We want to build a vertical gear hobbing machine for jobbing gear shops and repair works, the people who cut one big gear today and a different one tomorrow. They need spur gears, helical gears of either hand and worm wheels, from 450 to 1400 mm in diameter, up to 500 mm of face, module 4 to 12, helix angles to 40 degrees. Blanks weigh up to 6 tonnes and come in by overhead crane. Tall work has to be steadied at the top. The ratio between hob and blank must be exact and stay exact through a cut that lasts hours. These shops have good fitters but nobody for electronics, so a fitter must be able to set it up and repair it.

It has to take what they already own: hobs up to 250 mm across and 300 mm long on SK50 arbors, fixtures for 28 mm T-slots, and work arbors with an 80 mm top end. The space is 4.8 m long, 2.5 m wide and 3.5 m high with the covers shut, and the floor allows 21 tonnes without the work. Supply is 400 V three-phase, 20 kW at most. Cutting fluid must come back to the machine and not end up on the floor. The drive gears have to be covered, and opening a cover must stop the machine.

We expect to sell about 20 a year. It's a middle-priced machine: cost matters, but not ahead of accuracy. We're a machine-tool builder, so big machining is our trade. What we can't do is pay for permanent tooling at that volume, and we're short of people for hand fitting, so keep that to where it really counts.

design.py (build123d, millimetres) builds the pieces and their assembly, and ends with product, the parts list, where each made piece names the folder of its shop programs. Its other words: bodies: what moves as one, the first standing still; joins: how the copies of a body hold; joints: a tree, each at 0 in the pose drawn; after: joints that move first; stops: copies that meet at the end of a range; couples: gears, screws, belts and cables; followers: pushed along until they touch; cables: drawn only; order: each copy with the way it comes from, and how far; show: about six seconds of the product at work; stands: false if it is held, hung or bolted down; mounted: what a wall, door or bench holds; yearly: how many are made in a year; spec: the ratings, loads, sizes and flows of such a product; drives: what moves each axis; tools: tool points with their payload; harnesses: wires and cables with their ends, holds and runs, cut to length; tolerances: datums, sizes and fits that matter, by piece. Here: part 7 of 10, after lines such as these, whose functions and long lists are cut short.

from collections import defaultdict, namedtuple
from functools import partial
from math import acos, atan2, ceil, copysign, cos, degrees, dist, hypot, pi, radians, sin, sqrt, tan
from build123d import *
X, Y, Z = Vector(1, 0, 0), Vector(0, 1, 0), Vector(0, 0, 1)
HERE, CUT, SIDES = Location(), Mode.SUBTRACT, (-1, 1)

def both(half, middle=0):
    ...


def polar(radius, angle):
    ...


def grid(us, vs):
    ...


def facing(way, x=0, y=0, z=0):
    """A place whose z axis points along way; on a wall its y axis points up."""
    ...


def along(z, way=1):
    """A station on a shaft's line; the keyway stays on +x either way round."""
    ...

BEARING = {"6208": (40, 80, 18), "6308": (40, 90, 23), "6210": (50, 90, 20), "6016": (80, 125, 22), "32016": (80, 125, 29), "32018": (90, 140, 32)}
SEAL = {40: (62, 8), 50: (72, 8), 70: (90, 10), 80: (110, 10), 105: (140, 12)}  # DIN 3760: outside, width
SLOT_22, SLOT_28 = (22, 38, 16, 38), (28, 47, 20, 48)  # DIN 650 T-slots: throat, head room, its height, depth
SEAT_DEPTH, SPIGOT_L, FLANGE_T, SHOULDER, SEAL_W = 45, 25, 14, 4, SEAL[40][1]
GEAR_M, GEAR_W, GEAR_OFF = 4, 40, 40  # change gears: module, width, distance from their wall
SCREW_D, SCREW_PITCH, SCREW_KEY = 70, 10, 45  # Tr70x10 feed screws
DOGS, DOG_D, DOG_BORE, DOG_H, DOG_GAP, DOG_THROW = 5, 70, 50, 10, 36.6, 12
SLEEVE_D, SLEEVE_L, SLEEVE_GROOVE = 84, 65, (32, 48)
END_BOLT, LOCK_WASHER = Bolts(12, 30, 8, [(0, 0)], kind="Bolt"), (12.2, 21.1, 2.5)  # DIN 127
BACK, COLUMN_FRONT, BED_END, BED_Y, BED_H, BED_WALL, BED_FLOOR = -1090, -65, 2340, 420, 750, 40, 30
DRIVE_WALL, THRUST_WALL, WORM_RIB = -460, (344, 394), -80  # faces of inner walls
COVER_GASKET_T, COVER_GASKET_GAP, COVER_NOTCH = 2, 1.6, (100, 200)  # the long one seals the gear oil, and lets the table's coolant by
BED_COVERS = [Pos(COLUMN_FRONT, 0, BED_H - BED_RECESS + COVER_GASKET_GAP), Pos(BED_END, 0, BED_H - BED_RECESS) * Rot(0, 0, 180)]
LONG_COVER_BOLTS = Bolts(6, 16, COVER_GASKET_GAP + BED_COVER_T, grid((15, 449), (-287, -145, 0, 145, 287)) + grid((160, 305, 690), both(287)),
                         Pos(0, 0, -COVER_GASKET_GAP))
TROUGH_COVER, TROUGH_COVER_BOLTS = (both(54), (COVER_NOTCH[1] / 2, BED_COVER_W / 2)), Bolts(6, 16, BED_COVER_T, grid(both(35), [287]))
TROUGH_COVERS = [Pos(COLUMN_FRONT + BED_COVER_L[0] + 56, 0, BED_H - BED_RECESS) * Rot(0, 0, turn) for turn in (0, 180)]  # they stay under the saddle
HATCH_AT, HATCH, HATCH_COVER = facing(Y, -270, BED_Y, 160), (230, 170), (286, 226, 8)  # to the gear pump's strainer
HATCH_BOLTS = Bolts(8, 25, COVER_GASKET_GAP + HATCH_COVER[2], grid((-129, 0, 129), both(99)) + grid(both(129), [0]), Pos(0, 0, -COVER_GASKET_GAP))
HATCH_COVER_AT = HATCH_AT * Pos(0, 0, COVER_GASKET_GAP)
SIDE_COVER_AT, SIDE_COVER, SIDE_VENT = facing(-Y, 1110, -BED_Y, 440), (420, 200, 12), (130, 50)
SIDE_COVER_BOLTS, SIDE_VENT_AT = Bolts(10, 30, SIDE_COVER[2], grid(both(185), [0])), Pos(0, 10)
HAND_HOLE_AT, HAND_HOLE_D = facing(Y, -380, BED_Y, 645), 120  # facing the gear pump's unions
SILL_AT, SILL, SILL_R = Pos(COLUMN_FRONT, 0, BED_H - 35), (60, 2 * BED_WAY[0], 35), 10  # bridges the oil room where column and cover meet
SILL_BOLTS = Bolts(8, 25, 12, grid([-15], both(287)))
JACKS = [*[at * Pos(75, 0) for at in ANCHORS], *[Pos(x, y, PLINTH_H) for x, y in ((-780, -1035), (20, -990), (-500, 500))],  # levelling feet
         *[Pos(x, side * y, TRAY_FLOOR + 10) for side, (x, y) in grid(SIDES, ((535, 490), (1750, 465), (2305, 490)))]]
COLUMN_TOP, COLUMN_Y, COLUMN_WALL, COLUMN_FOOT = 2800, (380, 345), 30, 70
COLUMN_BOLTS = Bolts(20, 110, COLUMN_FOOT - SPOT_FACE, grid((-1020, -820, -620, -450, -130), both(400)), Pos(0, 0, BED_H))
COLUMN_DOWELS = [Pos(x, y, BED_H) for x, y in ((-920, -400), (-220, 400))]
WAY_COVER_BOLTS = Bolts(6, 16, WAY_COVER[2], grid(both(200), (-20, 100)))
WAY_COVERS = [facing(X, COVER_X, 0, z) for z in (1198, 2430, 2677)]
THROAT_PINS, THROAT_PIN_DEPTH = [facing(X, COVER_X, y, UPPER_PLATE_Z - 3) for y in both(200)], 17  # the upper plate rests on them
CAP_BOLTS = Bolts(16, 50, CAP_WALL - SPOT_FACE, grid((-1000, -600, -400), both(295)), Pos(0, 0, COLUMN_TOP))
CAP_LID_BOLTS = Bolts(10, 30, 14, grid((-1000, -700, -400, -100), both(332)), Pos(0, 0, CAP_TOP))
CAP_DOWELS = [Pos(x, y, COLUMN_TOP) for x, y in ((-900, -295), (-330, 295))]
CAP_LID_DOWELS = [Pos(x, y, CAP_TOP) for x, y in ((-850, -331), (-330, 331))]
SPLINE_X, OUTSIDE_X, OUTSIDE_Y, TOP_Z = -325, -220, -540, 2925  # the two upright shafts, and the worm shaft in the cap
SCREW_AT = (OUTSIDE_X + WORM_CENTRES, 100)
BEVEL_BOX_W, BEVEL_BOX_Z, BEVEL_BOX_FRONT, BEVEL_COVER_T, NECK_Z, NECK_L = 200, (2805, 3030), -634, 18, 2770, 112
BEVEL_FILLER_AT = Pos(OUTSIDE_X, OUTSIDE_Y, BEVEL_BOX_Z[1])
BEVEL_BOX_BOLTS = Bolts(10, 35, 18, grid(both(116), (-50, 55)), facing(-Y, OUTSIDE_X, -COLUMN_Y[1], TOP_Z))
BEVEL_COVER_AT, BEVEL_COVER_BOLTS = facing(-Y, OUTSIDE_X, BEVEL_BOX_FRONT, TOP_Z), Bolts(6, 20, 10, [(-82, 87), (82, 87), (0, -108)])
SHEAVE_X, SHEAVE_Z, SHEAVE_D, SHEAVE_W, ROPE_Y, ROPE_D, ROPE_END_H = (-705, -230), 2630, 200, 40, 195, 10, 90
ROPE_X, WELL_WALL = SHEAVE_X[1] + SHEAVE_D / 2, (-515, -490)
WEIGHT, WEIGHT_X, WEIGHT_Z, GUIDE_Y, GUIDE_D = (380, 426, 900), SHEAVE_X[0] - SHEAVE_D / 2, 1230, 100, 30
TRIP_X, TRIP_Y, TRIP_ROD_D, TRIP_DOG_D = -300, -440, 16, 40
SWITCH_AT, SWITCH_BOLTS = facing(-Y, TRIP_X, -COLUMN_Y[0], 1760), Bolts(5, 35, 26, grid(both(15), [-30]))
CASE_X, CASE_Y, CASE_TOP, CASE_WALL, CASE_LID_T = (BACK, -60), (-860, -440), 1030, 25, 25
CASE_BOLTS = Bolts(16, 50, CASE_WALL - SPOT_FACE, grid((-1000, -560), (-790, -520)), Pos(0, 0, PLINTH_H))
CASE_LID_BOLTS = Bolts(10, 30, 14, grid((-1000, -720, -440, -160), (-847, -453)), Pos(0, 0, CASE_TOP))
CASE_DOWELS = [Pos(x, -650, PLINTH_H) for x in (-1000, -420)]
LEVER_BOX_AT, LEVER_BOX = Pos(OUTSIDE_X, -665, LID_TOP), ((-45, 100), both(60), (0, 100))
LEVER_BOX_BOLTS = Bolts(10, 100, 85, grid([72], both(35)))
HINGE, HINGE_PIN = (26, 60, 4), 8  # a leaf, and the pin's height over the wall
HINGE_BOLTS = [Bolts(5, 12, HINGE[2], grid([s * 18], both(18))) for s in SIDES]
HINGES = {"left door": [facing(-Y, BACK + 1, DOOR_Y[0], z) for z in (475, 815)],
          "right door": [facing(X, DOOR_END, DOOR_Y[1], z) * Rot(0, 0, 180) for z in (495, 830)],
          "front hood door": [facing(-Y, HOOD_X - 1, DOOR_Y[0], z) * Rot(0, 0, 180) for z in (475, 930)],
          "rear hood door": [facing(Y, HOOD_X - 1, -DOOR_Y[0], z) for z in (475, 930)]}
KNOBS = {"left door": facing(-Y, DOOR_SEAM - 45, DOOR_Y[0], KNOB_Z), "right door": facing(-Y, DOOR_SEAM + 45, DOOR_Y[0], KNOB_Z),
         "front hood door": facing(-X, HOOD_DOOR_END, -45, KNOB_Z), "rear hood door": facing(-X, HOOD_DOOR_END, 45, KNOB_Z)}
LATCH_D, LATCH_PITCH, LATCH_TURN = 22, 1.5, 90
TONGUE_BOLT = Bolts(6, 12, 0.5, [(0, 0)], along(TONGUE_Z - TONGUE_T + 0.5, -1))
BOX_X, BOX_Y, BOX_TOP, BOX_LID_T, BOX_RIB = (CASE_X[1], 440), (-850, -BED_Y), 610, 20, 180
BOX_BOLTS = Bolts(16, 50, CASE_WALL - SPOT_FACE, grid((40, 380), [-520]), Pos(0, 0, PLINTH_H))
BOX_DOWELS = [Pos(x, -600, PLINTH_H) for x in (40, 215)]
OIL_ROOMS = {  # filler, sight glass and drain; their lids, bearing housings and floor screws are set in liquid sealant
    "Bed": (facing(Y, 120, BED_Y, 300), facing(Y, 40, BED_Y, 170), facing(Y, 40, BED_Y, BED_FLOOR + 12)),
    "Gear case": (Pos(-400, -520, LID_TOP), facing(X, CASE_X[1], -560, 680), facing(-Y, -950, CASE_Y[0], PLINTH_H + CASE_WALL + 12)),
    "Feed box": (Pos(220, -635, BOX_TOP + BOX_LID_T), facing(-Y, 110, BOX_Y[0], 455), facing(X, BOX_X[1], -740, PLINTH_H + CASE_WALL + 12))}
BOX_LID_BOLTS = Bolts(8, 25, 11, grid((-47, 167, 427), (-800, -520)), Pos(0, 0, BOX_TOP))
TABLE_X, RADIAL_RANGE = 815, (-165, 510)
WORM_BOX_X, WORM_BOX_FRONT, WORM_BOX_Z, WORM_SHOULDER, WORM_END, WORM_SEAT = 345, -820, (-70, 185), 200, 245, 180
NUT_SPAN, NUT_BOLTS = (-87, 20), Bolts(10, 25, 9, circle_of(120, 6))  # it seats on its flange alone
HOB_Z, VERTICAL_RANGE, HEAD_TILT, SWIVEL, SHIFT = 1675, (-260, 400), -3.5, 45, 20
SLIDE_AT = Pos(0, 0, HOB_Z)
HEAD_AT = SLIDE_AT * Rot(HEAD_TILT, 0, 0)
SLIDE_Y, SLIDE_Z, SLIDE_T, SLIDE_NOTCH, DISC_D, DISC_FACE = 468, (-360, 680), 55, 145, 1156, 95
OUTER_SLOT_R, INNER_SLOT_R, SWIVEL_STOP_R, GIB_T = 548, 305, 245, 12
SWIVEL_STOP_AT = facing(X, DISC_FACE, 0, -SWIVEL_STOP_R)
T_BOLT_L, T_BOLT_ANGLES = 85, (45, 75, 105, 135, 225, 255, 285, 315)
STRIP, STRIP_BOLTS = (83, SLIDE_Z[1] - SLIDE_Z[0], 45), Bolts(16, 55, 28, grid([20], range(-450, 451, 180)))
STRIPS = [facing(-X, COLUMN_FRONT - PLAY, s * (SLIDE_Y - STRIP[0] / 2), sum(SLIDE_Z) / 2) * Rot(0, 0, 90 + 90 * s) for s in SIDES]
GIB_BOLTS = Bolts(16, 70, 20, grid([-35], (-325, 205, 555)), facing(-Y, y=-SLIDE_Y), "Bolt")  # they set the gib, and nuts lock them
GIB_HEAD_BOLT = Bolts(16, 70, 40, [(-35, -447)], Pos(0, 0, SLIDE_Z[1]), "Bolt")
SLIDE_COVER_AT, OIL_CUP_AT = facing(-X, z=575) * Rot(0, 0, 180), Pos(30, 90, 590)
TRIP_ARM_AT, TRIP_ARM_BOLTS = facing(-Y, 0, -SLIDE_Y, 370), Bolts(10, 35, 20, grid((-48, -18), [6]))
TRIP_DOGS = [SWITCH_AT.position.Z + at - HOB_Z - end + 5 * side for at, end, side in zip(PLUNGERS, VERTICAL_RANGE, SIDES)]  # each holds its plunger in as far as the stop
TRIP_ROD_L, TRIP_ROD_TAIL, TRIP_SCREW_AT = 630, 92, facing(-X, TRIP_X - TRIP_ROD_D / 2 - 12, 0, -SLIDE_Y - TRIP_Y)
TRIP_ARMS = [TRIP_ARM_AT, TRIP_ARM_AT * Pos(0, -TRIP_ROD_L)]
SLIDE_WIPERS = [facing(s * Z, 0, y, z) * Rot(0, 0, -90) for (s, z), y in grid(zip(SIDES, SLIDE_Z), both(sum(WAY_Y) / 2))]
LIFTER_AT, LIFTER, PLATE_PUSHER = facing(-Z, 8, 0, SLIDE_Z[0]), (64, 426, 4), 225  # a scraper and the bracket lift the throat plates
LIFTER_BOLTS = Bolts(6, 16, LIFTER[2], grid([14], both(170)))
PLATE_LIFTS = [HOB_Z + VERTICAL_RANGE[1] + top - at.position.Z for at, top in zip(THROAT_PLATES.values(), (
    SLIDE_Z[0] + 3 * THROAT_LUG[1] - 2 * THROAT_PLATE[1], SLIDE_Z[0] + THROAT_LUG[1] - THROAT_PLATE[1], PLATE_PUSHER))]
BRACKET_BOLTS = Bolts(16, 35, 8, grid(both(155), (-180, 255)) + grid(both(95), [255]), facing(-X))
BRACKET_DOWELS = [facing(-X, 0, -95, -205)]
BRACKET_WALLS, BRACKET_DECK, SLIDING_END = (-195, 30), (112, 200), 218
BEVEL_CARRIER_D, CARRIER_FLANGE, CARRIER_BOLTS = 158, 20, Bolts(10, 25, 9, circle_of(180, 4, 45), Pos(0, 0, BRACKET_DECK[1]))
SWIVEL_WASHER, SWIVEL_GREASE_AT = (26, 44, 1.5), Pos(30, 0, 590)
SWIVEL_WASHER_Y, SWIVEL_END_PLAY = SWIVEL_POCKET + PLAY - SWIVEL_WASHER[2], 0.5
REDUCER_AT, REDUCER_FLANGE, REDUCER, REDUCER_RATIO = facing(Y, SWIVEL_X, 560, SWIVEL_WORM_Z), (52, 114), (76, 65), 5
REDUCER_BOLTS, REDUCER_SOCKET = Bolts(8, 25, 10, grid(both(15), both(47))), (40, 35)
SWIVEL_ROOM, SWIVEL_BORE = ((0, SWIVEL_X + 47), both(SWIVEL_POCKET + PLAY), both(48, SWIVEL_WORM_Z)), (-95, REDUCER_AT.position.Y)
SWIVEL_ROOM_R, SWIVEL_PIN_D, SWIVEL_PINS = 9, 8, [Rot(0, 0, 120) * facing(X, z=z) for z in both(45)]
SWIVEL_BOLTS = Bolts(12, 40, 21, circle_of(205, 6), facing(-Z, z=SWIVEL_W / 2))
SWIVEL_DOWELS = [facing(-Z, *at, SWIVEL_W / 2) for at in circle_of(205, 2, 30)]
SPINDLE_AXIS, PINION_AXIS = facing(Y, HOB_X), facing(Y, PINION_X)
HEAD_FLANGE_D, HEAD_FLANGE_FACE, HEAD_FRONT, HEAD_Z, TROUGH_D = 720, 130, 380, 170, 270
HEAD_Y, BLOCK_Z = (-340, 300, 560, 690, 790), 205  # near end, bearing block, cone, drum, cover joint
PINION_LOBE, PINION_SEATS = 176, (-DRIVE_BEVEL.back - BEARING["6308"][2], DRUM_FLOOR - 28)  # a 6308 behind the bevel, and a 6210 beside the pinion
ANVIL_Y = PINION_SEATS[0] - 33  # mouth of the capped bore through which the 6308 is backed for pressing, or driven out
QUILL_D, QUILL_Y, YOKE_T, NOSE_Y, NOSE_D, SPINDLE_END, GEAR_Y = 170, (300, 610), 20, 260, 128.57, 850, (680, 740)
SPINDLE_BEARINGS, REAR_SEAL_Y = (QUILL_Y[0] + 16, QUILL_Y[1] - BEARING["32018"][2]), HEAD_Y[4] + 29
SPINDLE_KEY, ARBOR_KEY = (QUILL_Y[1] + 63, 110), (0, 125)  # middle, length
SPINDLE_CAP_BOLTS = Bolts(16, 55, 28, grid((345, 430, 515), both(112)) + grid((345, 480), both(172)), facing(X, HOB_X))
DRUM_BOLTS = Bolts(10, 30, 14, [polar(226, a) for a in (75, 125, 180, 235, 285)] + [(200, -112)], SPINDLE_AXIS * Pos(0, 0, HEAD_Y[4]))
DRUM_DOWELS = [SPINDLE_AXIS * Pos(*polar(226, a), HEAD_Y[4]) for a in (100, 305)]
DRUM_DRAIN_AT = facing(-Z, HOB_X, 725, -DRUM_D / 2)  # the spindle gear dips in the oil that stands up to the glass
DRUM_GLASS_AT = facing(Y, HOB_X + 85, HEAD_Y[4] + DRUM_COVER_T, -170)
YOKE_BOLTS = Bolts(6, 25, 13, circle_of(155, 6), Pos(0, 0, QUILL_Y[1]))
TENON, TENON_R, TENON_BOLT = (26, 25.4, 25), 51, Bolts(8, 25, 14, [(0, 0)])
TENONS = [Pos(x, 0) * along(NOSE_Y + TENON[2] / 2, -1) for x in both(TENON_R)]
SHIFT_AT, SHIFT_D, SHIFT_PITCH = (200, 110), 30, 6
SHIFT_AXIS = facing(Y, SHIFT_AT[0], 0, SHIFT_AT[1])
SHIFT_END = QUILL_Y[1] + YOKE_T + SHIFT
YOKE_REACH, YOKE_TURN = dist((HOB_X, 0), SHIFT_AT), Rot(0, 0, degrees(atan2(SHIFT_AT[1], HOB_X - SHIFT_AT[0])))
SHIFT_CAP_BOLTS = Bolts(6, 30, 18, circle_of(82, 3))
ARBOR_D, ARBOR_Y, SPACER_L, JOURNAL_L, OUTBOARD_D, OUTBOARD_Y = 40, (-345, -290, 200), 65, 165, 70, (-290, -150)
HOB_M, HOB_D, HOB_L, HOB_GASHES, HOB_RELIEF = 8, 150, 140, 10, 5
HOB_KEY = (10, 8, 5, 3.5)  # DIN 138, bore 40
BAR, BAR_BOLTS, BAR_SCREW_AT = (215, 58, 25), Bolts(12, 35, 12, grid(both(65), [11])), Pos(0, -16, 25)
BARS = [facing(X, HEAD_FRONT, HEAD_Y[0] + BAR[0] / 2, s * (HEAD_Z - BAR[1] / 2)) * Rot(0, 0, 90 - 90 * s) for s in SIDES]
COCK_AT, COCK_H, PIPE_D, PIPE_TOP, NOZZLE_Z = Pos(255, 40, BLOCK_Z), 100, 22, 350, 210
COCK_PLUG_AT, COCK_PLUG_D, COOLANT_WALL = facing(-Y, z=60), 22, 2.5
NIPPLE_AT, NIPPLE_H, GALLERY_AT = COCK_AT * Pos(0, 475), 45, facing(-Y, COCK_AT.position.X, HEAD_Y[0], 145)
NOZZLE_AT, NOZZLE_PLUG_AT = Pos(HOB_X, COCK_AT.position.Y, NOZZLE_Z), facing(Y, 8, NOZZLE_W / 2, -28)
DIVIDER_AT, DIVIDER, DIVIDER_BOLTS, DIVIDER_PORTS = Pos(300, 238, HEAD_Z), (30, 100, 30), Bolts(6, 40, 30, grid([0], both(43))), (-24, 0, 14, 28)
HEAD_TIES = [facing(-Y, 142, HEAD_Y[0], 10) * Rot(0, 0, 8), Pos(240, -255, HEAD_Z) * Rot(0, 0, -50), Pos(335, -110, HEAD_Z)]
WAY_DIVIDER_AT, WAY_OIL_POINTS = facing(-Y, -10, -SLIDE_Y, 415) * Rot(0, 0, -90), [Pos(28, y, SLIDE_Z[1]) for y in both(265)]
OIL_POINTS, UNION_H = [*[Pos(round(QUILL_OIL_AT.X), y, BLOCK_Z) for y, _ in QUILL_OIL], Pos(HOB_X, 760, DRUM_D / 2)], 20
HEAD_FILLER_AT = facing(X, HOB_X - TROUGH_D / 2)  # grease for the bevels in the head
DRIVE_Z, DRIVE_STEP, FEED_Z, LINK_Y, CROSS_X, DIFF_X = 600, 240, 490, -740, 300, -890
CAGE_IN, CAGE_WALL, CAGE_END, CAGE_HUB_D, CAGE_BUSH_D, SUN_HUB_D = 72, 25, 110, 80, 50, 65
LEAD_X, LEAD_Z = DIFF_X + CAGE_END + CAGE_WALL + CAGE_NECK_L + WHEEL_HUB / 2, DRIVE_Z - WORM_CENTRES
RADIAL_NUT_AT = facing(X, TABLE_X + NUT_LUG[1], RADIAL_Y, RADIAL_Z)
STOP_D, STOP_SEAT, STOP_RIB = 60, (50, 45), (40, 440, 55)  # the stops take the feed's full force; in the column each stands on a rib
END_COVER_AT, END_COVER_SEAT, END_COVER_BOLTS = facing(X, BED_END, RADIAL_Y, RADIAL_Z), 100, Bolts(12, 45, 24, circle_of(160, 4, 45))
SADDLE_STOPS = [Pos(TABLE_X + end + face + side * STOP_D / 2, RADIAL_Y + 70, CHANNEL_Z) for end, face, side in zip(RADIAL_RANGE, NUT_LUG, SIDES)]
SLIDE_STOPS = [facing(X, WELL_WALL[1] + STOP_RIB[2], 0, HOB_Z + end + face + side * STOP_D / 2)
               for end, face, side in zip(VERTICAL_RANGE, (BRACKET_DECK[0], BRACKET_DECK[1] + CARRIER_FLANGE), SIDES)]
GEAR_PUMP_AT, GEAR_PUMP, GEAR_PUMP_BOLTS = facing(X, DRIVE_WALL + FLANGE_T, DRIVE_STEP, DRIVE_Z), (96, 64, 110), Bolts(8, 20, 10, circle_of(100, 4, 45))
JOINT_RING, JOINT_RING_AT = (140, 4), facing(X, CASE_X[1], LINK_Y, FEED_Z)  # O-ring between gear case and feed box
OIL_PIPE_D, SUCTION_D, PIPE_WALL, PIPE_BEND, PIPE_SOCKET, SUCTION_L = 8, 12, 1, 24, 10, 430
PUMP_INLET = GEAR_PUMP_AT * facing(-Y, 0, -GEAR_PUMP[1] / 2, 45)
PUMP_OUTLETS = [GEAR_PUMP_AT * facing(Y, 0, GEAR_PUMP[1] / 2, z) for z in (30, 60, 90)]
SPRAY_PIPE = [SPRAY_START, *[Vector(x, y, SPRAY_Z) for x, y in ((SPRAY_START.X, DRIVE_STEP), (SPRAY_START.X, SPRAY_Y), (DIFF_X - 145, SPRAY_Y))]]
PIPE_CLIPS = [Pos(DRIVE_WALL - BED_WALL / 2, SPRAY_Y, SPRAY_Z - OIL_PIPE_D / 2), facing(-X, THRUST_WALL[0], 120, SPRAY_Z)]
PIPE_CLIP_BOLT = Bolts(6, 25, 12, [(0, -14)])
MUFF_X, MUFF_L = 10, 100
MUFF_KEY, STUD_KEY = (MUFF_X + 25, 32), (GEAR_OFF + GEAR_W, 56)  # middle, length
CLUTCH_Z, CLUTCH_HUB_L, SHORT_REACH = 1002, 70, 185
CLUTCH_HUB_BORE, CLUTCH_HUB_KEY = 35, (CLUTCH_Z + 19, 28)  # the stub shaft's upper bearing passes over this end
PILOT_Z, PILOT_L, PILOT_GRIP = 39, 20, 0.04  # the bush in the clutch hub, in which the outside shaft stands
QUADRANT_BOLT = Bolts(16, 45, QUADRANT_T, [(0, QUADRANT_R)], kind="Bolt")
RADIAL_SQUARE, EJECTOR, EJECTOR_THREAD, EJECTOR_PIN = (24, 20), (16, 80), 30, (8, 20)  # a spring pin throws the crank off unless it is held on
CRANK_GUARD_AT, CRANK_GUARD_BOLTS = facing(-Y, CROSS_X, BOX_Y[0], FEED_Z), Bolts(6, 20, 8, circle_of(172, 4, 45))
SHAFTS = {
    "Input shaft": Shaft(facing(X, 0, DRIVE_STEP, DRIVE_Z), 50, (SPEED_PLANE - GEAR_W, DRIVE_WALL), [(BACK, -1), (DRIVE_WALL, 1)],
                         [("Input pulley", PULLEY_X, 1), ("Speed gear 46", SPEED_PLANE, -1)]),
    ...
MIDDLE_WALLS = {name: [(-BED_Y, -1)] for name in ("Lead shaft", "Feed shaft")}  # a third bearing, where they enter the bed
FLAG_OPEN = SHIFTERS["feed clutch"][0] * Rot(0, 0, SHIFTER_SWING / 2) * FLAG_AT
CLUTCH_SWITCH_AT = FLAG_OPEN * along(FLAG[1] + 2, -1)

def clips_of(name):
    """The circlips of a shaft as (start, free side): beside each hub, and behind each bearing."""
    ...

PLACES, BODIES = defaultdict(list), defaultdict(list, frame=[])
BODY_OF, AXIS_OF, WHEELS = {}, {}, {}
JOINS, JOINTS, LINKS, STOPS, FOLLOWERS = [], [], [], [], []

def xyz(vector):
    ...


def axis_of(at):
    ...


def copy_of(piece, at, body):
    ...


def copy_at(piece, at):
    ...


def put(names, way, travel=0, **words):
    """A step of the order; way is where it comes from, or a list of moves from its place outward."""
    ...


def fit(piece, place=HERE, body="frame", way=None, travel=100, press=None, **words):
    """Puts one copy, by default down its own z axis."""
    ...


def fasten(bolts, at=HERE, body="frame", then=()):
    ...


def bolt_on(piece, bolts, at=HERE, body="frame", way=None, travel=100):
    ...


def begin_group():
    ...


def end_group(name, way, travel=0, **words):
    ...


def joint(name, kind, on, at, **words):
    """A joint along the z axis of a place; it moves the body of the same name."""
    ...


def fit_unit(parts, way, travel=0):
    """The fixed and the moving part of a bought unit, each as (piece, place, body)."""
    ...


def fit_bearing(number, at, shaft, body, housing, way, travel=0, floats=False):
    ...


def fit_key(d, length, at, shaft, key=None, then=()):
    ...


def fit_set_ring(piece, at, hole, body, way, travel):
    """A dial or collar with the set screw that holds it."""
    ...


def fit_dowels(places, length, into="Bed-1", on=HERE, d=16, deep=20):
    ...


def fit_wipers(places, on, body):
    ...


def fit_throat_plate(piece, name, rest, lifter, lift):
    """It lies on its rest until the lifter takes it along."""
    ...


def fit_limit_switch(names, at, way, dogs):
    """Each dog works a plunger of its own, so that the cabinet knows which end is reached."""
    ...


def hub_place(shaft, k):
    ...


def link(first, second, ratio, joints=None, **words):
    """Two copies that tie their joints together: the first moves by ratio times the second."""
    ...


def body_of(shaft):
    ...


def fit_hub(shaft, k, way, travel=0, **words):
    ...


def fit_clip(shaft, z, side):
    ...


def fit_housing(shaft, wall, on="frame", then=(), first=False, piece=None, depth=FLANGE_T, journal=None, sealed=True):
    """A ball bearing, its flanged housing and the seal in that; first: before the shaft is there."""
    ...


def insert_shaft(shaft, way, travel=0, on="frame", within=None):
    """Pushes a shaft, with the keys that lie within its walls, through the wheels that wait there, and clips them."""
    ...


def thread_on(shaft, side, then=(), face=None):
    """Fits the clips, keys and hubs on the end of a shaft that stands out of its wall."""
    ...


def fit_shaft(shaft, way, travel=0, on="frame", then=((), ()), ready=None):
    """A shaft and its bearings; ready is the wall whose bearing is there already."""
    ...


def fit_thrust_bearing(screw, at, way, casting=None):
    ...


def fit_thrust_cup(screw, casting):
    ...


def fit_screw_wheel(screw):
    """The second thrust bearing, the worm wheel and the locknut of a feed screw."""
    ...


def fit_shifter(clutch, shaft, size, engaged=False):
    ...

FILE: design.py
def fit_quadrant(studs, at, driven):
    out = axis_of(at)
    begin_group()
    quadrant = fit("Quadrant", at)
    for stud in studs:
        fit("T-nut 18", SHAFTS[stud].line * Pos(0, 0, 12), way=-out)
    end_group(quadrant.lower(), out, 300)
    fasten(QUADRANT_BOLT, at)
    thread_on(driven, -1, [out * 200])
    for stud in studs:
        fit_stud(stud)


def fit_stud(stud):
    line, body = LINES[stud], body_of(stud)
    fit("Gear stud", SHAFTS[stud].line)
    fit_key(40, STUD_KEY[1], line * Pos(0, 0, STUD_KEY[0]), fit("Stud sleeve", line, body))
    for k in (0, 1):
        fit_hub(stud, k, axis_of(line), 300)
    bolt_on("End washer", END_BOLT, line * Pos(0, 0, GEAR_OFF + 2 * GEAR_W + 0.1))
    joint(body, "hinge", "frame", line)


def fit_door(door, way, swing):
    latch, toward_seam = f"{door} latch", door in ("left door", "rear hood door")
    knob_at = KNOBS[door] * Rot(0, 0, 180 * (not toward_seam))
    begin_group()
    fit(door.capitalize(), HERE, door)
    barrel, knob = fit_unit([("Latch barrel", knob_at, door), ("Door knob", knob_at, latch)], way, 60)
    bolt_on("Latch tongue", TONGUE_BOLT, knob_at, latch, travel=20)
    end_group(door, [Z * 55, way * 300])
    for at in HINGES[door]:
        fit_unit([("Hinge frame leaf", at, "frame"), ("Hinge door leaf", at, door)], axis_of(at), 40)
        for bolts, body in zip(HINGE_BOLTS, ("frame", door)):
            fasten(bolts, at, body)
    joint(latch, "hinge", door, knob_at * along(0, -1 if toward_seam else 1), range=[0, LATCH_TURN], holds_by=[barrel, knob])
    first = {"left door": "right door", "rear hood door": "front hood door"}.get(door)
    after = {latch: LATCH_TURN, **({f"{first} latch": LATCH_TURN, first: 30} if first else {})}
    joint(door, "hinge", "frame", HINGES[door][0] * facing(-Y, z=HINGE_PIN), range=[0, swing], after=after)


LINES = {name: shaft.line for name, shaft in SHAFTS.items()}
OWN_BODY = {("Spline shaft", 1): "sliding bevel", ("Index shaft", 2): "index worm", ("Take-off shaft", 0): "feed wheel", ("Take-off shaft", 1): "feed clutch",
            ("Cross shaft", 0): "radial bevel", ("Cross shaft", 1): "radial clutch", ("Outside shaft", 1): "vertical clutch"}
UP = [Z * 800]  # out of a room that is open above


def build_bed():
    begin_group()
    fit("Bed")
    put([copy_of("Levelling foot", Pos(at.position.X, at.position.Y), "frame") for at in JACKS], -Z, 100)
    end_group("bed", Z, 100)


def build_gear_case():
    # the lead shaft's middle bearing is pressed on from the front; the case then slides over the shaft
    lead_front, lead_rear = SHAFTS["Lead shaft"].walls
    fit_hub("Lead shaft", 1, UP)
    insert_shaft("Lead shaft", Y, 1450)
    for wall in (*MIDDLE_WALLS["Lead shaft"], lead_rear):
        fit_housing("Lead shaft", wall)
    fit_housing("Feed shaft", *MIDDLE_WALLS["Feed shaft"], first=True)
    begin_group()
    case = fit("Gear case")
    for shaft in ("Lead shaft", "Feed shaft"):
        fit("Lip seal 62", SHAFTS[shaft].line * Pos(0, 0, CASE_Y[1] - SEAL_W), travel=20, press=case)
    fit_shaft("Stub shaft", Z, 600, then=([-Y * 170, *UP], UP))
    thread_on("Stub shaft", -1, [-Y * 170, *UP])
    fit_key(CLUTCH_HUB_BORE, CLUTCH_HUB_KEY[1], LINES["Stub shaft"] * Pos(0, 0, CLUTCH_HUB_KEY[0]), "Stub shaft-1")
    hub = fit("Clutch hub", LINES["Stub shaft"] * Pos(0, 0, CLUTCH_Z), "stub shaft", press="Stub shaft-1")
    fit("Pilot bush", LINES["Stub shaft"] * Pos(0, 0, CLUTCH_Z + PILOT_Z), "stub shaft", press=hub)
    for k in (0, 1):
        fit_hub("Take-off shaft", k, UP)
    fit_shaft("Take-off shaft", -Y, 600)  # at the bench, where the press reaches both its ends
    end_group("gear case", [-Y * 650, *UP])
    fasten(CASE_BOLTS, then=UP)
    fit_dowels(CASE_DOWELS, 40)
    fit_housing("Lead shaft", lead_front)
    fit_hub("Feed shaft", 1, [-Y * 60, -X * 350, *UP])
    fit_hub("Feed shaft", 2, [-X * 350, *UP])
    fit_shaft("Feed shaft", -Y, 1600)
    joint("feed wheel", "hinge", "frame", SHAFTS["Take-off shaft"].line)
    fit_shifter("feed clutch", "Take-off shaft", "Long")
    fit("Dowel 10x90", FLAG_OPEN, "feed clutch lever", -Y, 160, press="Long shifter-1")
    fit("Clutch switch", CLUTCH_SWITCH_AT, way=-Y)
    fit_hub("Index shaft", 1, UP)
    fit_shaft("Index shaft", -X, 1250)
    thread_on("Index shaft", 1)
    fit("Muff", LINES["Index shaft"] * Pos(0, 0, MUFF_X), "index shaft")
    bolt_on("Gear case lid", CASE_LID_BOLTS)


def build_main_drive():
    cage_at = LINES["Cage"] * Pos(0, 0, DIFF_X)
    joint("cage", "hinge", "frame", cage_at)
    begin_group()
    cage = fit("Differential cage", cage_at, body_of("Cage"))
    sun = fit_hub("Sun bevel", 1, [X * 80, *UP])
    fit_key(SUN_HUB_D, 32, hub_place("Sun bevel", 0) * Pos(0, 0, GEAR_W / 2), sun)
    fit_hub("Sun bevel", 0, -X, 60, press=sun)
    for planet in ("Front planet", "Rear planet"):
        fit_hub(planet, 0, [X * 30, *UP])
        fit("Planet pin", SHAFTS[planet].line, body_of("Cage"), press=cage)
        joint(body_of(planet), "hinge", body_of("Cage"), SHAFTS[planet].line)
    fit_hub("Differential shaft", 0, [X * 19.5, *UP])
    fit_key(CAGE_HUB_D, 32, hub_place("Cage", 0), cage)
    fit_hub("Cage", 0, X, 60, press=cage)
    end_group("differential", [Z * 40, Y * 25, *UP])
    joint("sun bevel", "hinge", "frame", cage_at)
    insert_shaft("Differential shaft", [X * 765, *UP], within=(BACK, LEAD_X))
    fit("Cage bush", cage_at * Pos(0, 0, CAGE_END), body_of("Cage"), [X * 340, *UP], press=cage)
    for z, side in clips_of("Differential shaft")[-2:]:
        fit_clip("Differential shaft", z, side)
    for wall, then in zip(SHAFTS["Differential shaft"].walls, ((), [X * 10, Y * 60, *UP])):
        fit_housing("Differential shaft", wall, then=then)
    fit_hub("Main shaft", 1, [Y * 15, *UP])
    insert_shaft("Input shaft", -X, 900)
    fit_housing("Input shaft", SHAFTS["Input shaft"].walls[0])
    fit_housing("Input shaft", SHAFTS["Input shaft"].walls[1], then=[X * 10, -Y * 60, *UP], piece="Pump housing", sealed=False)
    fit_shaft("Main shaft", -X, 1000, then=((), UP))
    thread_on("Main shaft", 1, UP)


def build_gear_oil():
    """The input shaft drives a gear pump, which draws from the bed's sump and sprays the wheels above it."""
    begin_group()
    fit_unit([("Gear pump", GEAR_PUMP_AT, "frame"), ("Gear pump shaft", LINES["Input shaft"] * Pos(0, 0, DRIVE_WALL), "input shaft")], X, 100)
    suction_at = PUMP_INLET * Pos(0, 0, UNION_H - PIPE_SOCKET)
    inlet, suction = fit(f"Pipe union {SUCTION_D}", PUMP_INLET), fit("Suction pipe", suction_at)
    strainer = fit("Strainer", suction_at * Pos(0, 0, SUCTION_L - PIPE_SOCKET))
    outlets = [fit(f"Pipe union {OIL_PIPE_D}", at) for at in PUMP_OUTLETS]
    end_group("gear pump", [X * 30, -Y * 60, *UP])
    fasten(GEAR_PUMP_BOLTS, GEAR_PUMP_AT, then=[X * 90, -Y * 60, *UP])
    begin_group()
    spray = fit("Spray pipe")
    cap = fit("Pipe cap", facing(-X, *SPRAY_PIPE[-1]), travel=20)
    end_group("spray pipe", Z, 300)
    pipes = spray, fit("Radial oil pipe", travel=300)
    JOINS.extend([*pair, "crimp"] for pair in ((inlet, suction), (strainer, suction), (cap, spray), *zip(outlets[::2], pipes)))  # cutting rings under nuts
    for at in PIPE_CLIPS:
        bolt_on("Pipe clip", PIPE_CLIP_BOLT, at)


def build_radial_feed():
    fit("Joint ring", JOINT_RING_AT * Pos(0, 0, -0.4 * JOINT_RING[1]))
    begin_group()
    fit("Feed box")
    fit_shaft("Link shaft", -X, 500, then=((), UP))
    thread_on("Link shaft", -1)
    thread_on("Link shaft", 1, UP)
    end_group("feed box", [X * 200, -Y * 600])
    fasten(BOX_BOLTS, then=UP)
    fit_dowels(BOX_DOWELS, 40)
    line = LINES["Radial screw"]
    fit_thrust_bearing("Radial screw", line * along(CROSS_X - THRUST_WALL[1], -1), [X * 10, *UP], "Bed-1")
    nut = fit("Feed nut", RADIAL_NUT_AT, "radial feed", UP)
    screw = fit("Radial screw", line, "radial screw", X, 2200)
    fit_thrust_cup("Radial screw", "Bed-1")
    fit_screw_wheel("Radial screw")
    fit_hub("Cross shaft", 0, [Y * 25, *UP])
    fit_hub("Cross shaft", 1, UP)
    fit_hub("Cross shaft", 2, [-Z * 15, -X * 150, *UP])
    fit_shaft("Cross shaft", Y, 1400, then=((), UP))
    joint("radial bevel", "hinge", "frame", SHAFTS["Cross shaft"].line)
    fit_set_ring("Radial dial", LINES["Cross shaft"] * along(BOX_Y[0] - FLANGE_T - 1, -1), 40, "cross shaft", -Y, 100)
    end = LINES["Cross shaft"] * along(SHAFTS["Cross shaft"].ends[0], -1)
    fit_unit([("Crank ejector", end, "cross shaft"), ("Ejector pin", end, "crank ejector")], -Y, 100)
    joint("crank ejector", "slide", "cross shaft", end, range=[-EJECTOR_PIN[1], 0])
    bolt_on("Crank guard", CRANK_GUARD_BOLTS, CRANK_GUARD_AT, travel=120)
    bolt_on("Feed box lid", BOX_LID_BOLTS, way=[Z * 5, -Y * 500])
    fit_shifter("radial clutch", "Cross shaft", "Short")
    link(screw, nut, 360 / SCREW_PITCH)
    bolt_on("Screw end cover", END_COVER_BOLTS, END_COVER_AT)
    for at, end in zip(SADDLE_STOPS, RADIAL_RANGE):
        STOPS.append({"joint": "radial feed", "at": end, "between": ["Saddle-1", fit("Saddle stop", at, travel=300, press="Bed-1")]})
    fit("Sealing cap 100", SHAFTS["Cross shaft"].line * Pos(0, 0, BED_Y - 12), press="Bed-1")
    build_gear_oil()
    bolt_on("Sill bar", SILL_BOLTS, SILL_AT)
    fit("Cover gasket", BED_COVERS[0] * Pos(0, 0, -(COVER_GASKET_GAP + COVER_GASKET_T) / 2))
    bolt_on("Long bed cover", LONG_COVER_BOLTS, BED_COVERS[0])
    for at in TROUGH_COVERS:
        bolt_on("Trough cover", TROUGH_COVER_BOLTS, at)
    fit("Hatch gasket", HATCH_AT * Pos(0, 0, (COVER_GASKET_GAP - COVER_GASKET_T) / 2))
    bolt_on("Hatch cover", HATCH_BOLTS, HATCH_COVER_AT)
    bolt_on("Side cover", SIDE_COVER_BOLTS, SIDE_COVER_AT)
    for room, (filler, glass, drain) in OIL_ROOMS.items():
        fit("Filler elbow" if room == "Bed" else "Socket plug", filler)
        fit("Sight glass", glass)
        fit("Screw plug", drain)


def build_head():
    head, shift, spindle = "head swivel", "hob shift", "hob spindle"
    axis, line, out = HEAD_AT * SPINDLE_AXIS, LINES["Hob spindle"], axis_of(HEAD_AT * SPINDLE_AXIS)
    casting = fit("Hob head", HEAD_AT, head)
    stop = fit("Dowel 16x40", HEAD_AT * SWIVEL_STOP_AT * Pos(0, 0, -12), head, -X, press=casting)
    STOPS.extend({"joint": head, "at": end, "between": [stop, "Hob slide-1"]} for end in both(SWIVEL, -HEAD_TILT))
    # the pinion shaft is pushed through its bevel, which lies on the near side: so the hob cuts downward, and its thread runs with the table
    pinion, seats = "pinion shaft", [HEAD_AT * PINION_AXIS * Pos(0, 0, y) for y in PINION_SEATS]
    fit_bearing("6308", seats[0], "Pinion shaft-1", pinion, casting, [out * 120, -X * 250])
    fit_hub("Pinion shaft", 0, [out * 82, -X * 250])
    begin_group()
    WHEELS["Pinion shaft", 1] = fit("Pinion shaft", LINES["Pinion shaft"], pinion)
    fit_bearing("6210", seats[1], "Pinion shaft-1", pinion, casting, -out, 750)
    end_group(pinion, out, 1000)
    fit("Sealing cap 62", HEAD_AT * PINION_AXIS * Pos(0, 0, ANVIL_Y), head, [-out * 20, -X * 250], press=casting)
    fit_clip("Pinion shaft", *clips_of("Pinion shaft")[0])
    joint(pinion, "hinge", head, SHAFTS["Pinion shaft"].line)
    fit("Socket plug", HEAD_AT * HEAD_FILLER_AT, head)
    # the spindle runs in a quill, which the shift screw moves and the cap clamps
    begin_group()
    quill = fit("Quill", axis * YOKE_TURN, shift)
    for y, side in zip(SPINDLE_BEARINGS, SIDES):
        fit_bearing("32018", axis * Pos(0, 0, y), "Hob spindle-1", spindle, quill, out * side, 60)
    fit("Lip seal 140", axis * along(QUILL_Y[0] + SEAL[105][1] + 1, -1), shift, travel=30, press=quill)
    shaft = fit("Hob spindle", line, spindle, -out, 650)
    fit_key(80, SPINDLE_KEY[1], line * Pos(0, 0, SPINDLE_KEY[0]), shaft)
    yoke = bolt_on("Shift yoke", YOKE_BOLTS, axis * YOKE_TURN, shift, travel=300)
    fit_hub("Hob spindle", 0, out, 300)
    fit("Locknut KM16", line * Pos(0, 0, GEAR_Y[1]), spindle, travel=150)
    for at in TENONS:
        bolt_on("Drive tenon", TENON_BOLT, line * at, spindle)
    end_group("quill", out, 700)
    bolt_on("Spindle cap", SPINDLE_CAP_BOLTS, HEAD_AT, head)
    screw_at = HEAD_AT * SHIFT_AXIS
    screw = fit("Shift screw", screw_at, "shift screw", -out, 1050)
    washer = bolt_on("Shift stop", END_BOLT, screw_at * along(SHIFT_END), "shift screw", travel=200)
    bolt_on("Shift cap", SHIFT_CAP_BOLTS, screw_at * along(HEAD_Y[0], -1), head, travel=150)
    fit_set_ring("Shift dial", screw_at * along(HEAD_Y[0] - 46, -1) * Rot(0, 0, 180), SHIFT_D, "shift screw", -out, 100)
    bolt_on("Drum cover", DRUM_BOLTS, HEAD_AT, head, travel=300)
    fit_dowels(DRUM_DOWELS, 32, casting, HEAD_AT, 8, 14)
    fit("Sight glass", HEAD_AT * DRUM_GLASS_AT, head)
    fit("Screw plug", HEAD_AT * DRUM_DRAIN_AT, head)
    fit("Lip seal 90", axis * Pos(0, 0, REAR_SEAL_Y), head, travel=50, press="Drum cover-1")
    fit_housing("Pinion shaft", SHAFTS["Pinion shaft"].walls[0], head)
    # arbor, hob and outboard support
    arbor = fit("Hob arbor", line, spindle, -out, 800)
    fit("Drawbar", line * Pos(0, 0, SPINDLE_END), spindle, travel=600)
    for k in (1, 0):
        fit("Arbor spacer", line * Pos(0, 0, HOB_L / 2 + k * SPACER_L), spindle, -out, 600)
    fit_key(ARBOR_D, ARBOR_KEY[1], line, arbor, HOB_KEY)
    fit("Hob", line * along(0, -1), spindle, -out, 500)
    fit("Arbor spacer", line * Pos(0, 0, -HOB_L / 2 - SPACER_L), spindle, -out, 400)
    end = -HOB_L / 2 - SPACER_L - JOURNAL_L
    fit("Arbor journal", line * Pos(0, 0, end), spindle, -out, 300)
    fit("Nut M36", line * along(end, -1), spindle)
    begin_group()
    support = fit("Outboard support", axis, head)
    fit("Outboard bush", axis * Pos(0, 0, OUTBOARD_Y[0]), head, travel=200, press=support)
    end_group("outboard support", -out, 300)
    for at in BARS:
        bolt_on("Clamp bar", BAR_BOLTS, HEAD_AT * at, head)
        fit("Set screw M12x25", HEAD_AT * at * BAR_SCREW_AT, head)
    cock_at = HEAD_AT * COCK_AT
    cock, plug = fit_unit([("Coolant cock", cock_at, head), ("Cock plug", cock_at * COCK_PLUG_AT, "coolant cock")], axis_of(cock_at), 100)
    joint("coolant cock", "hinge", head, cock_at * COCK_PLUG_AT, range=[0, 90], holds_by=[cock, plug])
    begin_group()
    pipe = fit("Coolant pipe", cock_at, head)
    JOINS.extend([[pipe, cock, "crimp"], [fit("Coolant nozzle", HEAD_AT * NOZZLE_AT, head, -axis_of(HEAD_AT)), pipe, "solder"]])
    fit("Socket plug", HEAD_AT * NOZZLE_AT * NOZZLE_PLUG_AT, head)
    end_group("nozzle", axis_of(HEAD_AT), 200)
    for piece, at in (("Hose nipple", NIPPLE_AT), ("Socket plug", GALLERY_AT), *grid(["Oil union"], OIL_POINTS)):
        fit(piece, HEAD_AT * at, head)
    bolt_on("Oil divider", DIVIDER_BOLTS, HEAD_AT * DIVIDER_AT, head)
    for at in HEAD_TIES:
        fit("Tie mount", HEAD_AT * at, head, travel=15)
    joint(shift, "slide", head, axis, range=both(SHIFT))
    joint(spindle, "hinge", shift, axis)
    joint("shift screw", "hinge", head, screw_at)
    link(screw, yoke, -360 / SHIFT_PITCH)
    STOPS.extend({"joint": shift, "at": end, "between": [yoke, other]} for end, other in zip(both(SHIFT), (casting, washer)))

def build_hob_slide():
    slide, head, upright = "vertical feed", "head swivel", SLIDE_AT * Pos(SPLINE_X, 0)
    joint(slide, "slide", "frame", SLIDE_AT, range=VERTICAL_RANGE)
    joint(head, "hinge", slide, SLIDE_AT * facing(X), range=both(SWIVEL, -HEAD_TILT), holds_by=["Hob head-1", "Hob slide-1"],
          after={slide: 300})  # the slide is raised first, so that the flywheel clears the table
    fit("Hob slide", SLIDE_AT, slide)
    seats = {a: HEAD_AT * facing(X) * Rot(0, 0, a) * Pos(INNER_SLOT_R, 0) for a in sorted(T_BOLT_ANGLES, key=lambda a: -polar(1, a)[1])}
    for angle, at in seats.items():
        fit("T-bolt", at * Pos(0, 0, DISC_FACE - SLOT_22[3] + SLOT_22[2]), head, -X, 200,
            turn={"at": xyz(SLIDE_AT.position), "axis": xyz(X), "angle": (90 - angle - HEAD_TILT) % 360 - 180})
    begin_group()
    build_head()
    end_group("hob head", X, 400)
    for piece, x in (("Washer M20", HEAD_FLANGE_FACE), ("Nut M20", HEAD_FLANGE_FACE + 3)):
        for at in seats.values():
            fit(piece, at * Pos(0, 0, x), head, [X * 30, Plane(at).x_dir * 200])
    begin_group()  # wheel and worm go in together, in mesh
    fit_hub("Head swivel", 0, -X, 150)
    worm = fit_hub("Swivel shaft", 0, Z, 50)
    end_group("swivel gear", -X, 150)
    fasten(SWIVEL_BOLTS, hub_place("Head swivel", 0), head)
    fit_dowels(SWIVEL_DOWELS, 40, "Hob head-1", hub_place("Head swivel", 0))
    for side in SIDES:
        fit("Swivel washer", SHAFTS["Swivel shaft"].line * along(side * SWIVEL_WASHER_Y, side), slide, -X, 150)
    insert_shaft("Swivel shaft", Y, 750, slide)
    for at in SWIVEL_PINS:
        fit("Dowel 8x40", LINES["Swivel shaft"] * at * Pos(0, 0, -20), "swivel shaft", travel=60, press=worm)
    reducer_at = SLIDE_AT * REDUCER_AT
    _, output, square = fit_unit([("Swivel reducer", reducer_at, slide), ("Reducer output", LINES["Swivel shaft"] * Pos(0, 0, SWIVEL_BORE[1]), "swivel shaft"),
                                  ("Reducer input", reducer_at, "swivel square")], Y, 60)
    fasten(REDUCER_BOLTS, reducer_at, slide, [Y * 60])
    joint("swivel square", "hinge", slide, reducer_at)
    link(square, output, REDUCER_RATIO, unit=True)
    thread_on("Pinion shaft", 1)
    begin_group()
    fit("Slide bracket", SLIDE_AT, slide)
    fit_shaft("Head shaft", X, 500, slide)
    for side in SIDES:
        thread_on("Head shaft", side)
    begin_group()
    carrier = fit("Bevel carrier", upright, slide)
    for z, side in ((BRACKET_DECK[0], -1), (BRACKET_DECK[1] - BEARING["6016"][2], 1)):
        fit_bearing("6016", upright * Pos(0, 0, z), "Sliding bevel-1", "sliding bevel", carrier, Z * side, 60)
    bevel = fit_hub("Spline shaft", 1, -Z, 150)
    fit("Locknut KM16", upright * Pos(0, 0, BRACKET_DECK[1]), "sliding bevel")
    end_group("sliding bevel", Z, 250)
    fasten(CARRIER_BOLTS, upright, slide)
    nut = bolt_on("Feed nut", NUT_BOLTS, SLIDE_AT * Pos(*SCREW_AT, BRACKET_DECK[1]), slide, travel=150)
    for y in both(ROPE_Y):
        fit("Rope terminal", SLIDE_AT * Pos(ROPE_X, y, BRACKET_DECK[1]), slide)
    end_group("slide bracket", -X, 300)
    fasten(BRACKET_BOLTS, SLIDE_AT, slide)
    fit_dowels(BRACKET_DOWELS, 40, "Hob slide-1", SLIDE_AT)
    bolt_on("Slide gib", GIB_HEAD_BOLT, SLIDE_AT, slide, -X)
    for seat in GIB_BOLTS.seats:
        begin_group()
        bolt = fit(GIB_BOLTS.name, SLIDE_AT * seat * Pos(0, 0, GIB_BOLTS.grip), slide)
        fit("Nut M16", SLIDE_AT * seat, slide, Y)
        end_group(bolt.lower(), -Y, 100)
    bolt_on("Way cover", WAY_COVER_BOLTS, SLIDE_AT * SLIDE_COVER_AT, slide)
    for piece, at in (("Oil cup", OIL_CUP_AT), ("Socket plug", SWIVEL_GREASE_AT), *grid(["Oil union"], WAY_OIL_POINTS)):
        fit(piece, SLIDE_AT * at, slide)
    bolt_on("Oil divider", DIVIDER_BOLTS, SLIDE_AT * WAY_DIVIDER_AT, slide)
    for at in TRIP_ARMS:
        bolt_on("Trip arm", TRIP_ARM_BOLTS, SLIDE_AT * at, slide)
    fit("Trip dog", SLIDE_AT * Pos(TRIP_X, TRIP_Y, TRIP_DOGS[0]), slide, -Y, 100)
    fit("Trip rod", SLIDE_AT * Pos(TRIP_X, TRIP_Y, TRIP_ARM_AT.position.Z), slide, travel=750)
    fit("Trip dog", SLIDE_AT * Pos(TRIP_X, TRIP_Y, TRIP_DOGS[1]), slide, -Z, 100)
    for z in TRIP_DOGS:
        fit("Set screw M8x12", SLIDE_AT * facing(X, TRIP_X + TRIP_DOG_D / 2, TRIP_Y, z), slide, [X * 30, -Y * 150])
    put([copy_of("Set screw M8x12", SLIDE_AT * at * TRIP_SCREW_AT, slide) for at in TRIP_ARMS], -X, 50)
    joint("sliding bevel", "hinge", slide, upright)
    link(bevel, "Spline shaft-1", 1)
    link("Vertical screw-1", nut, -360 / SCREW_PITCH, ("vertical screw", slide))


def build_column():
    slide, spline = "vertical feed", SHAFTS["Spline shaft"]
    begin_group()
    column = fit("Column")
    insert_shaft("Spline shaft", Z, 2300)
    fit_housing("Spline shaft", spline.walls[0])
    thread_on("Spline shaft", -1)
    end_group("column", Z, 600)
    fasten(COLUMN_BOLTS)
    fit_dowels(COLUMN_DOWELS, 90)
    for y in both(GUIDE_Y):
        fit("Guide rod", Pos(WEIGHT_X, y, BED_H + 10), travel=2100, press=column)
    weight_at = Pos(WEIGHT_X, 0, WEIGHT_Z)
    begin_group()
    fit("Counterweight", weight_at, "counterweight")
    for y in both(ROPE_Y):
        fit("Rope terminal", weight_at * Pos(0, y, WEIGHT[2]), "counterweight")
    end_group("counterweight", Z, 1700)
    joint("counterweight", "slide", "frame", weight_at, range=[-end for end in VERTICAL_RANGE[::-1]])
    bolt_on("Way cover", WAY_COVER_BOLTS, WAY_COVERS[0])
    stops = [fit("Slide stop", SLIDE_STOPS[0], way=[X * (STOP_SEAT[1] + 2), Y * 80, X * 600], press=column)]
    fit_throat_plate("Throat plate", "front plate", column, "Plate lifter-1", PLATE_LIFTS[1])
    fit_throat_plate("Throat plate", "rear plate", column, "Throat plate-1", PLATE_LIFTS[0])
    pins = [fit("Dowel 6x36", at * Pos(0, 0, -THROAT_PIN_DEPTH), press=column) for at in THROAT_PINS]
    begin_group()
    build_hob_slide()
    end_group("hob slide", Z, 1900)
    stops.append(fit("Slide stop", SLIDE_STOPS[1], way=[X * (STOP_SEAT[1] + 2), Y * 80, *UP], press=column))
    STOPS.extend({"joint": slide, "at": end, "between": pair} for end, *pair in zip(VERTICAL_RANGE, ("Slide bracket-1", "Bevel carrier-1"), stops))
    for at in STRIPS:
        bolt_on("Slide keeper", STRIP_BOLTS, SLIDE_AT * at, slide, Z, 1500)
    fit_wipers(SLIDE_WIPERS, SLIDE_AT, slide)
    bolt_on("Plate lifter", LIFTER_BOLTS, SLIDE_AT * LIFTER_AT, slide, [-Z * 100, X * 700])
    fit_limit_switch(("bottom limit", "top limit"), SWITCH_AT, [-Y * 3, -X * 100, -Y * 200], ["Trip dog-1", "Trip dog-2"])
    for x in SHEAVE_X:
        axle_at = facing(-Y, x, 0, SHEAVE_Z)
        for z in both(ROPE_Y):
            name = f"sheave {len(PLACES['Sheave']) + 1}"
            begin_group()
            fit("Sheave bush", axle_at * Pos(0, 0, z - SHEAVE_W / 2), name, press=fit("Sheave", axle_at * Pos(0, 0, z), name))
            end_group(name, UP)
            joint(name, "hinge", "frame", axle_at)
        fit("Sheave spacer", axle_at, way=UP)
        fit("Sheave axle", axle_at, travel=800, press=column)
    for at in WAY_COVERS[1:]:
        bolt_on("Way cover", WAY_COVER_BOLTS, at, way=[X * 20, Z * 300, X * 200])
    fit_throat_plate("Upper throat plate", "upper plate", pins[0], "Slide bracket-1", PLATE_LIFTS[2])
    line = LINES["Vertical screw"]
    fit("Vertical screw", line, "vertical screw", travel=1500)
    begin_group()
    fit("Column cap")
    fit_thrust_cup("Vertical screw", "Column cap-1")
    fit_thrust_bearing("Vertical screw", line * along(COLUMN_TOP - TOP_Z, -1), [-Z * 60], "Column cap-1")
    top = SHAFTS["Top shaft"]
    housing = fit_housing("Top shaft", top.walls[0], first=True, sealed=False)  # a tube backs the inner ring while the shaft is pressed in
    # the outside shaft brings the feed up from the gear case; it is lowered into its bush with the cap
    begin_group()
    fit("Bevel box")
    fit_hub("Outside shaft", 0, -Y, 250)
    insert_shaft("Outside shaft", -Z, 300)
    fit_housing("Outside shaft", SHAFTS["Outside shaft"].walls[0], piece="Neck housing", depth=NECK_L)
    sleeve_at = hub_place("Outside shaft", 1)
    fit_set_ring("Shaft collar", sleeve_at * Pos(0, 0, SLEEVE_L + DOG_THROW), 40, "outside shaft", -Z, 200)
    thread_on("Outside shaft", -1)
    sleeve = fit_hub("Outside shaft", 1, -Z, 120)
    end_group("outside feed", -Y, 100)
    fasten(BEVEL_BOX_BOLTS)
    end_group("column cap", Z, 2200)
    fasten(CAP_BOLTS, then=UP)
    fit_dowels(CAP_DOWELS, 40, column)
    fit_screw_wheel("Vertical screw")
    link("Clutch hub-1", sleeve, 1, ("stub shaft", "outside shaft"))
    bolt_on("Lever box", LEVER_BOX_BOLTS, LEVER_BOX_AT)
    fit_shifter("vertical clutch", "Outside shaft", "Short", True)
    fit_hub("Top shaft", 1, [-X * 15, *UP])
    fit_shaft("Top shaft", Y, 1100, ready=0)
    fit("Lip seal 62", top.line * along(*top.walls[0]) * Pos(0, 0, FLANGE_T - SEAL_W), travel=350, press=housing)
    thread_on("Top shaft", -1)
    bolt_on("Bevel box cover", BEVEL_COVER_BOLTS, BEVEL_COVER_AT)
    fit("Socket plug", BEVEL_FILLER_AT)
    JOINS.append([fit("Cap oil pipe", travel=2400), copy_at(f"Pipe union {OIL_PIPE_D}", PUMP_OUTLETS[1]), "crimp"])
    fit("Sealing cap 120", HAND_HOLE_AT * Pos(0, 0, -12), press="Bed-1")  # once that pipe's nut has been tightened through the hand hole
    bolt_on("Cap lid", CAP_LID_BOLTS, travel=300)
    fit_dowels(CAP_LID_DOWELS, 32, "Column cap-1", d=8, deep=14)
    fit_housing("Spline shaft", spline.walls[1])
    thread_on("Spline shaft", 1)


def fit_worm_sleeve(piece, shim, bolts, at):
    saddle, out = "radial feed", axis_of(at)
    begin_group()
    sleeve = fit(piece, at, saddle)
    fit("Lip seal 110", at * Pos(0, 0, WORM_END + 1 - SEAL[80][1] - WORM_BOX_X), saddle, -out, 80, press=sleeve)
    fit_bearing("32016", at * Pos(0, 0, WORM_SHOULDER - WORM_BOX_X), "Index worm-1", "index worm", sleeve, -out, 60)
    end_group(piece.lower(), out, 300)
    fit(shim, at, saddle, -Z, 120, turn={"at": xyz(at.position), "axis": xyz(out), "angle": 180})  # the upper half is slid round from below
    fit(shim, at * Rot(0, 0, 180), saddle, -Z, 120)
    fasten(bolts, at, saddle, [out * 50])
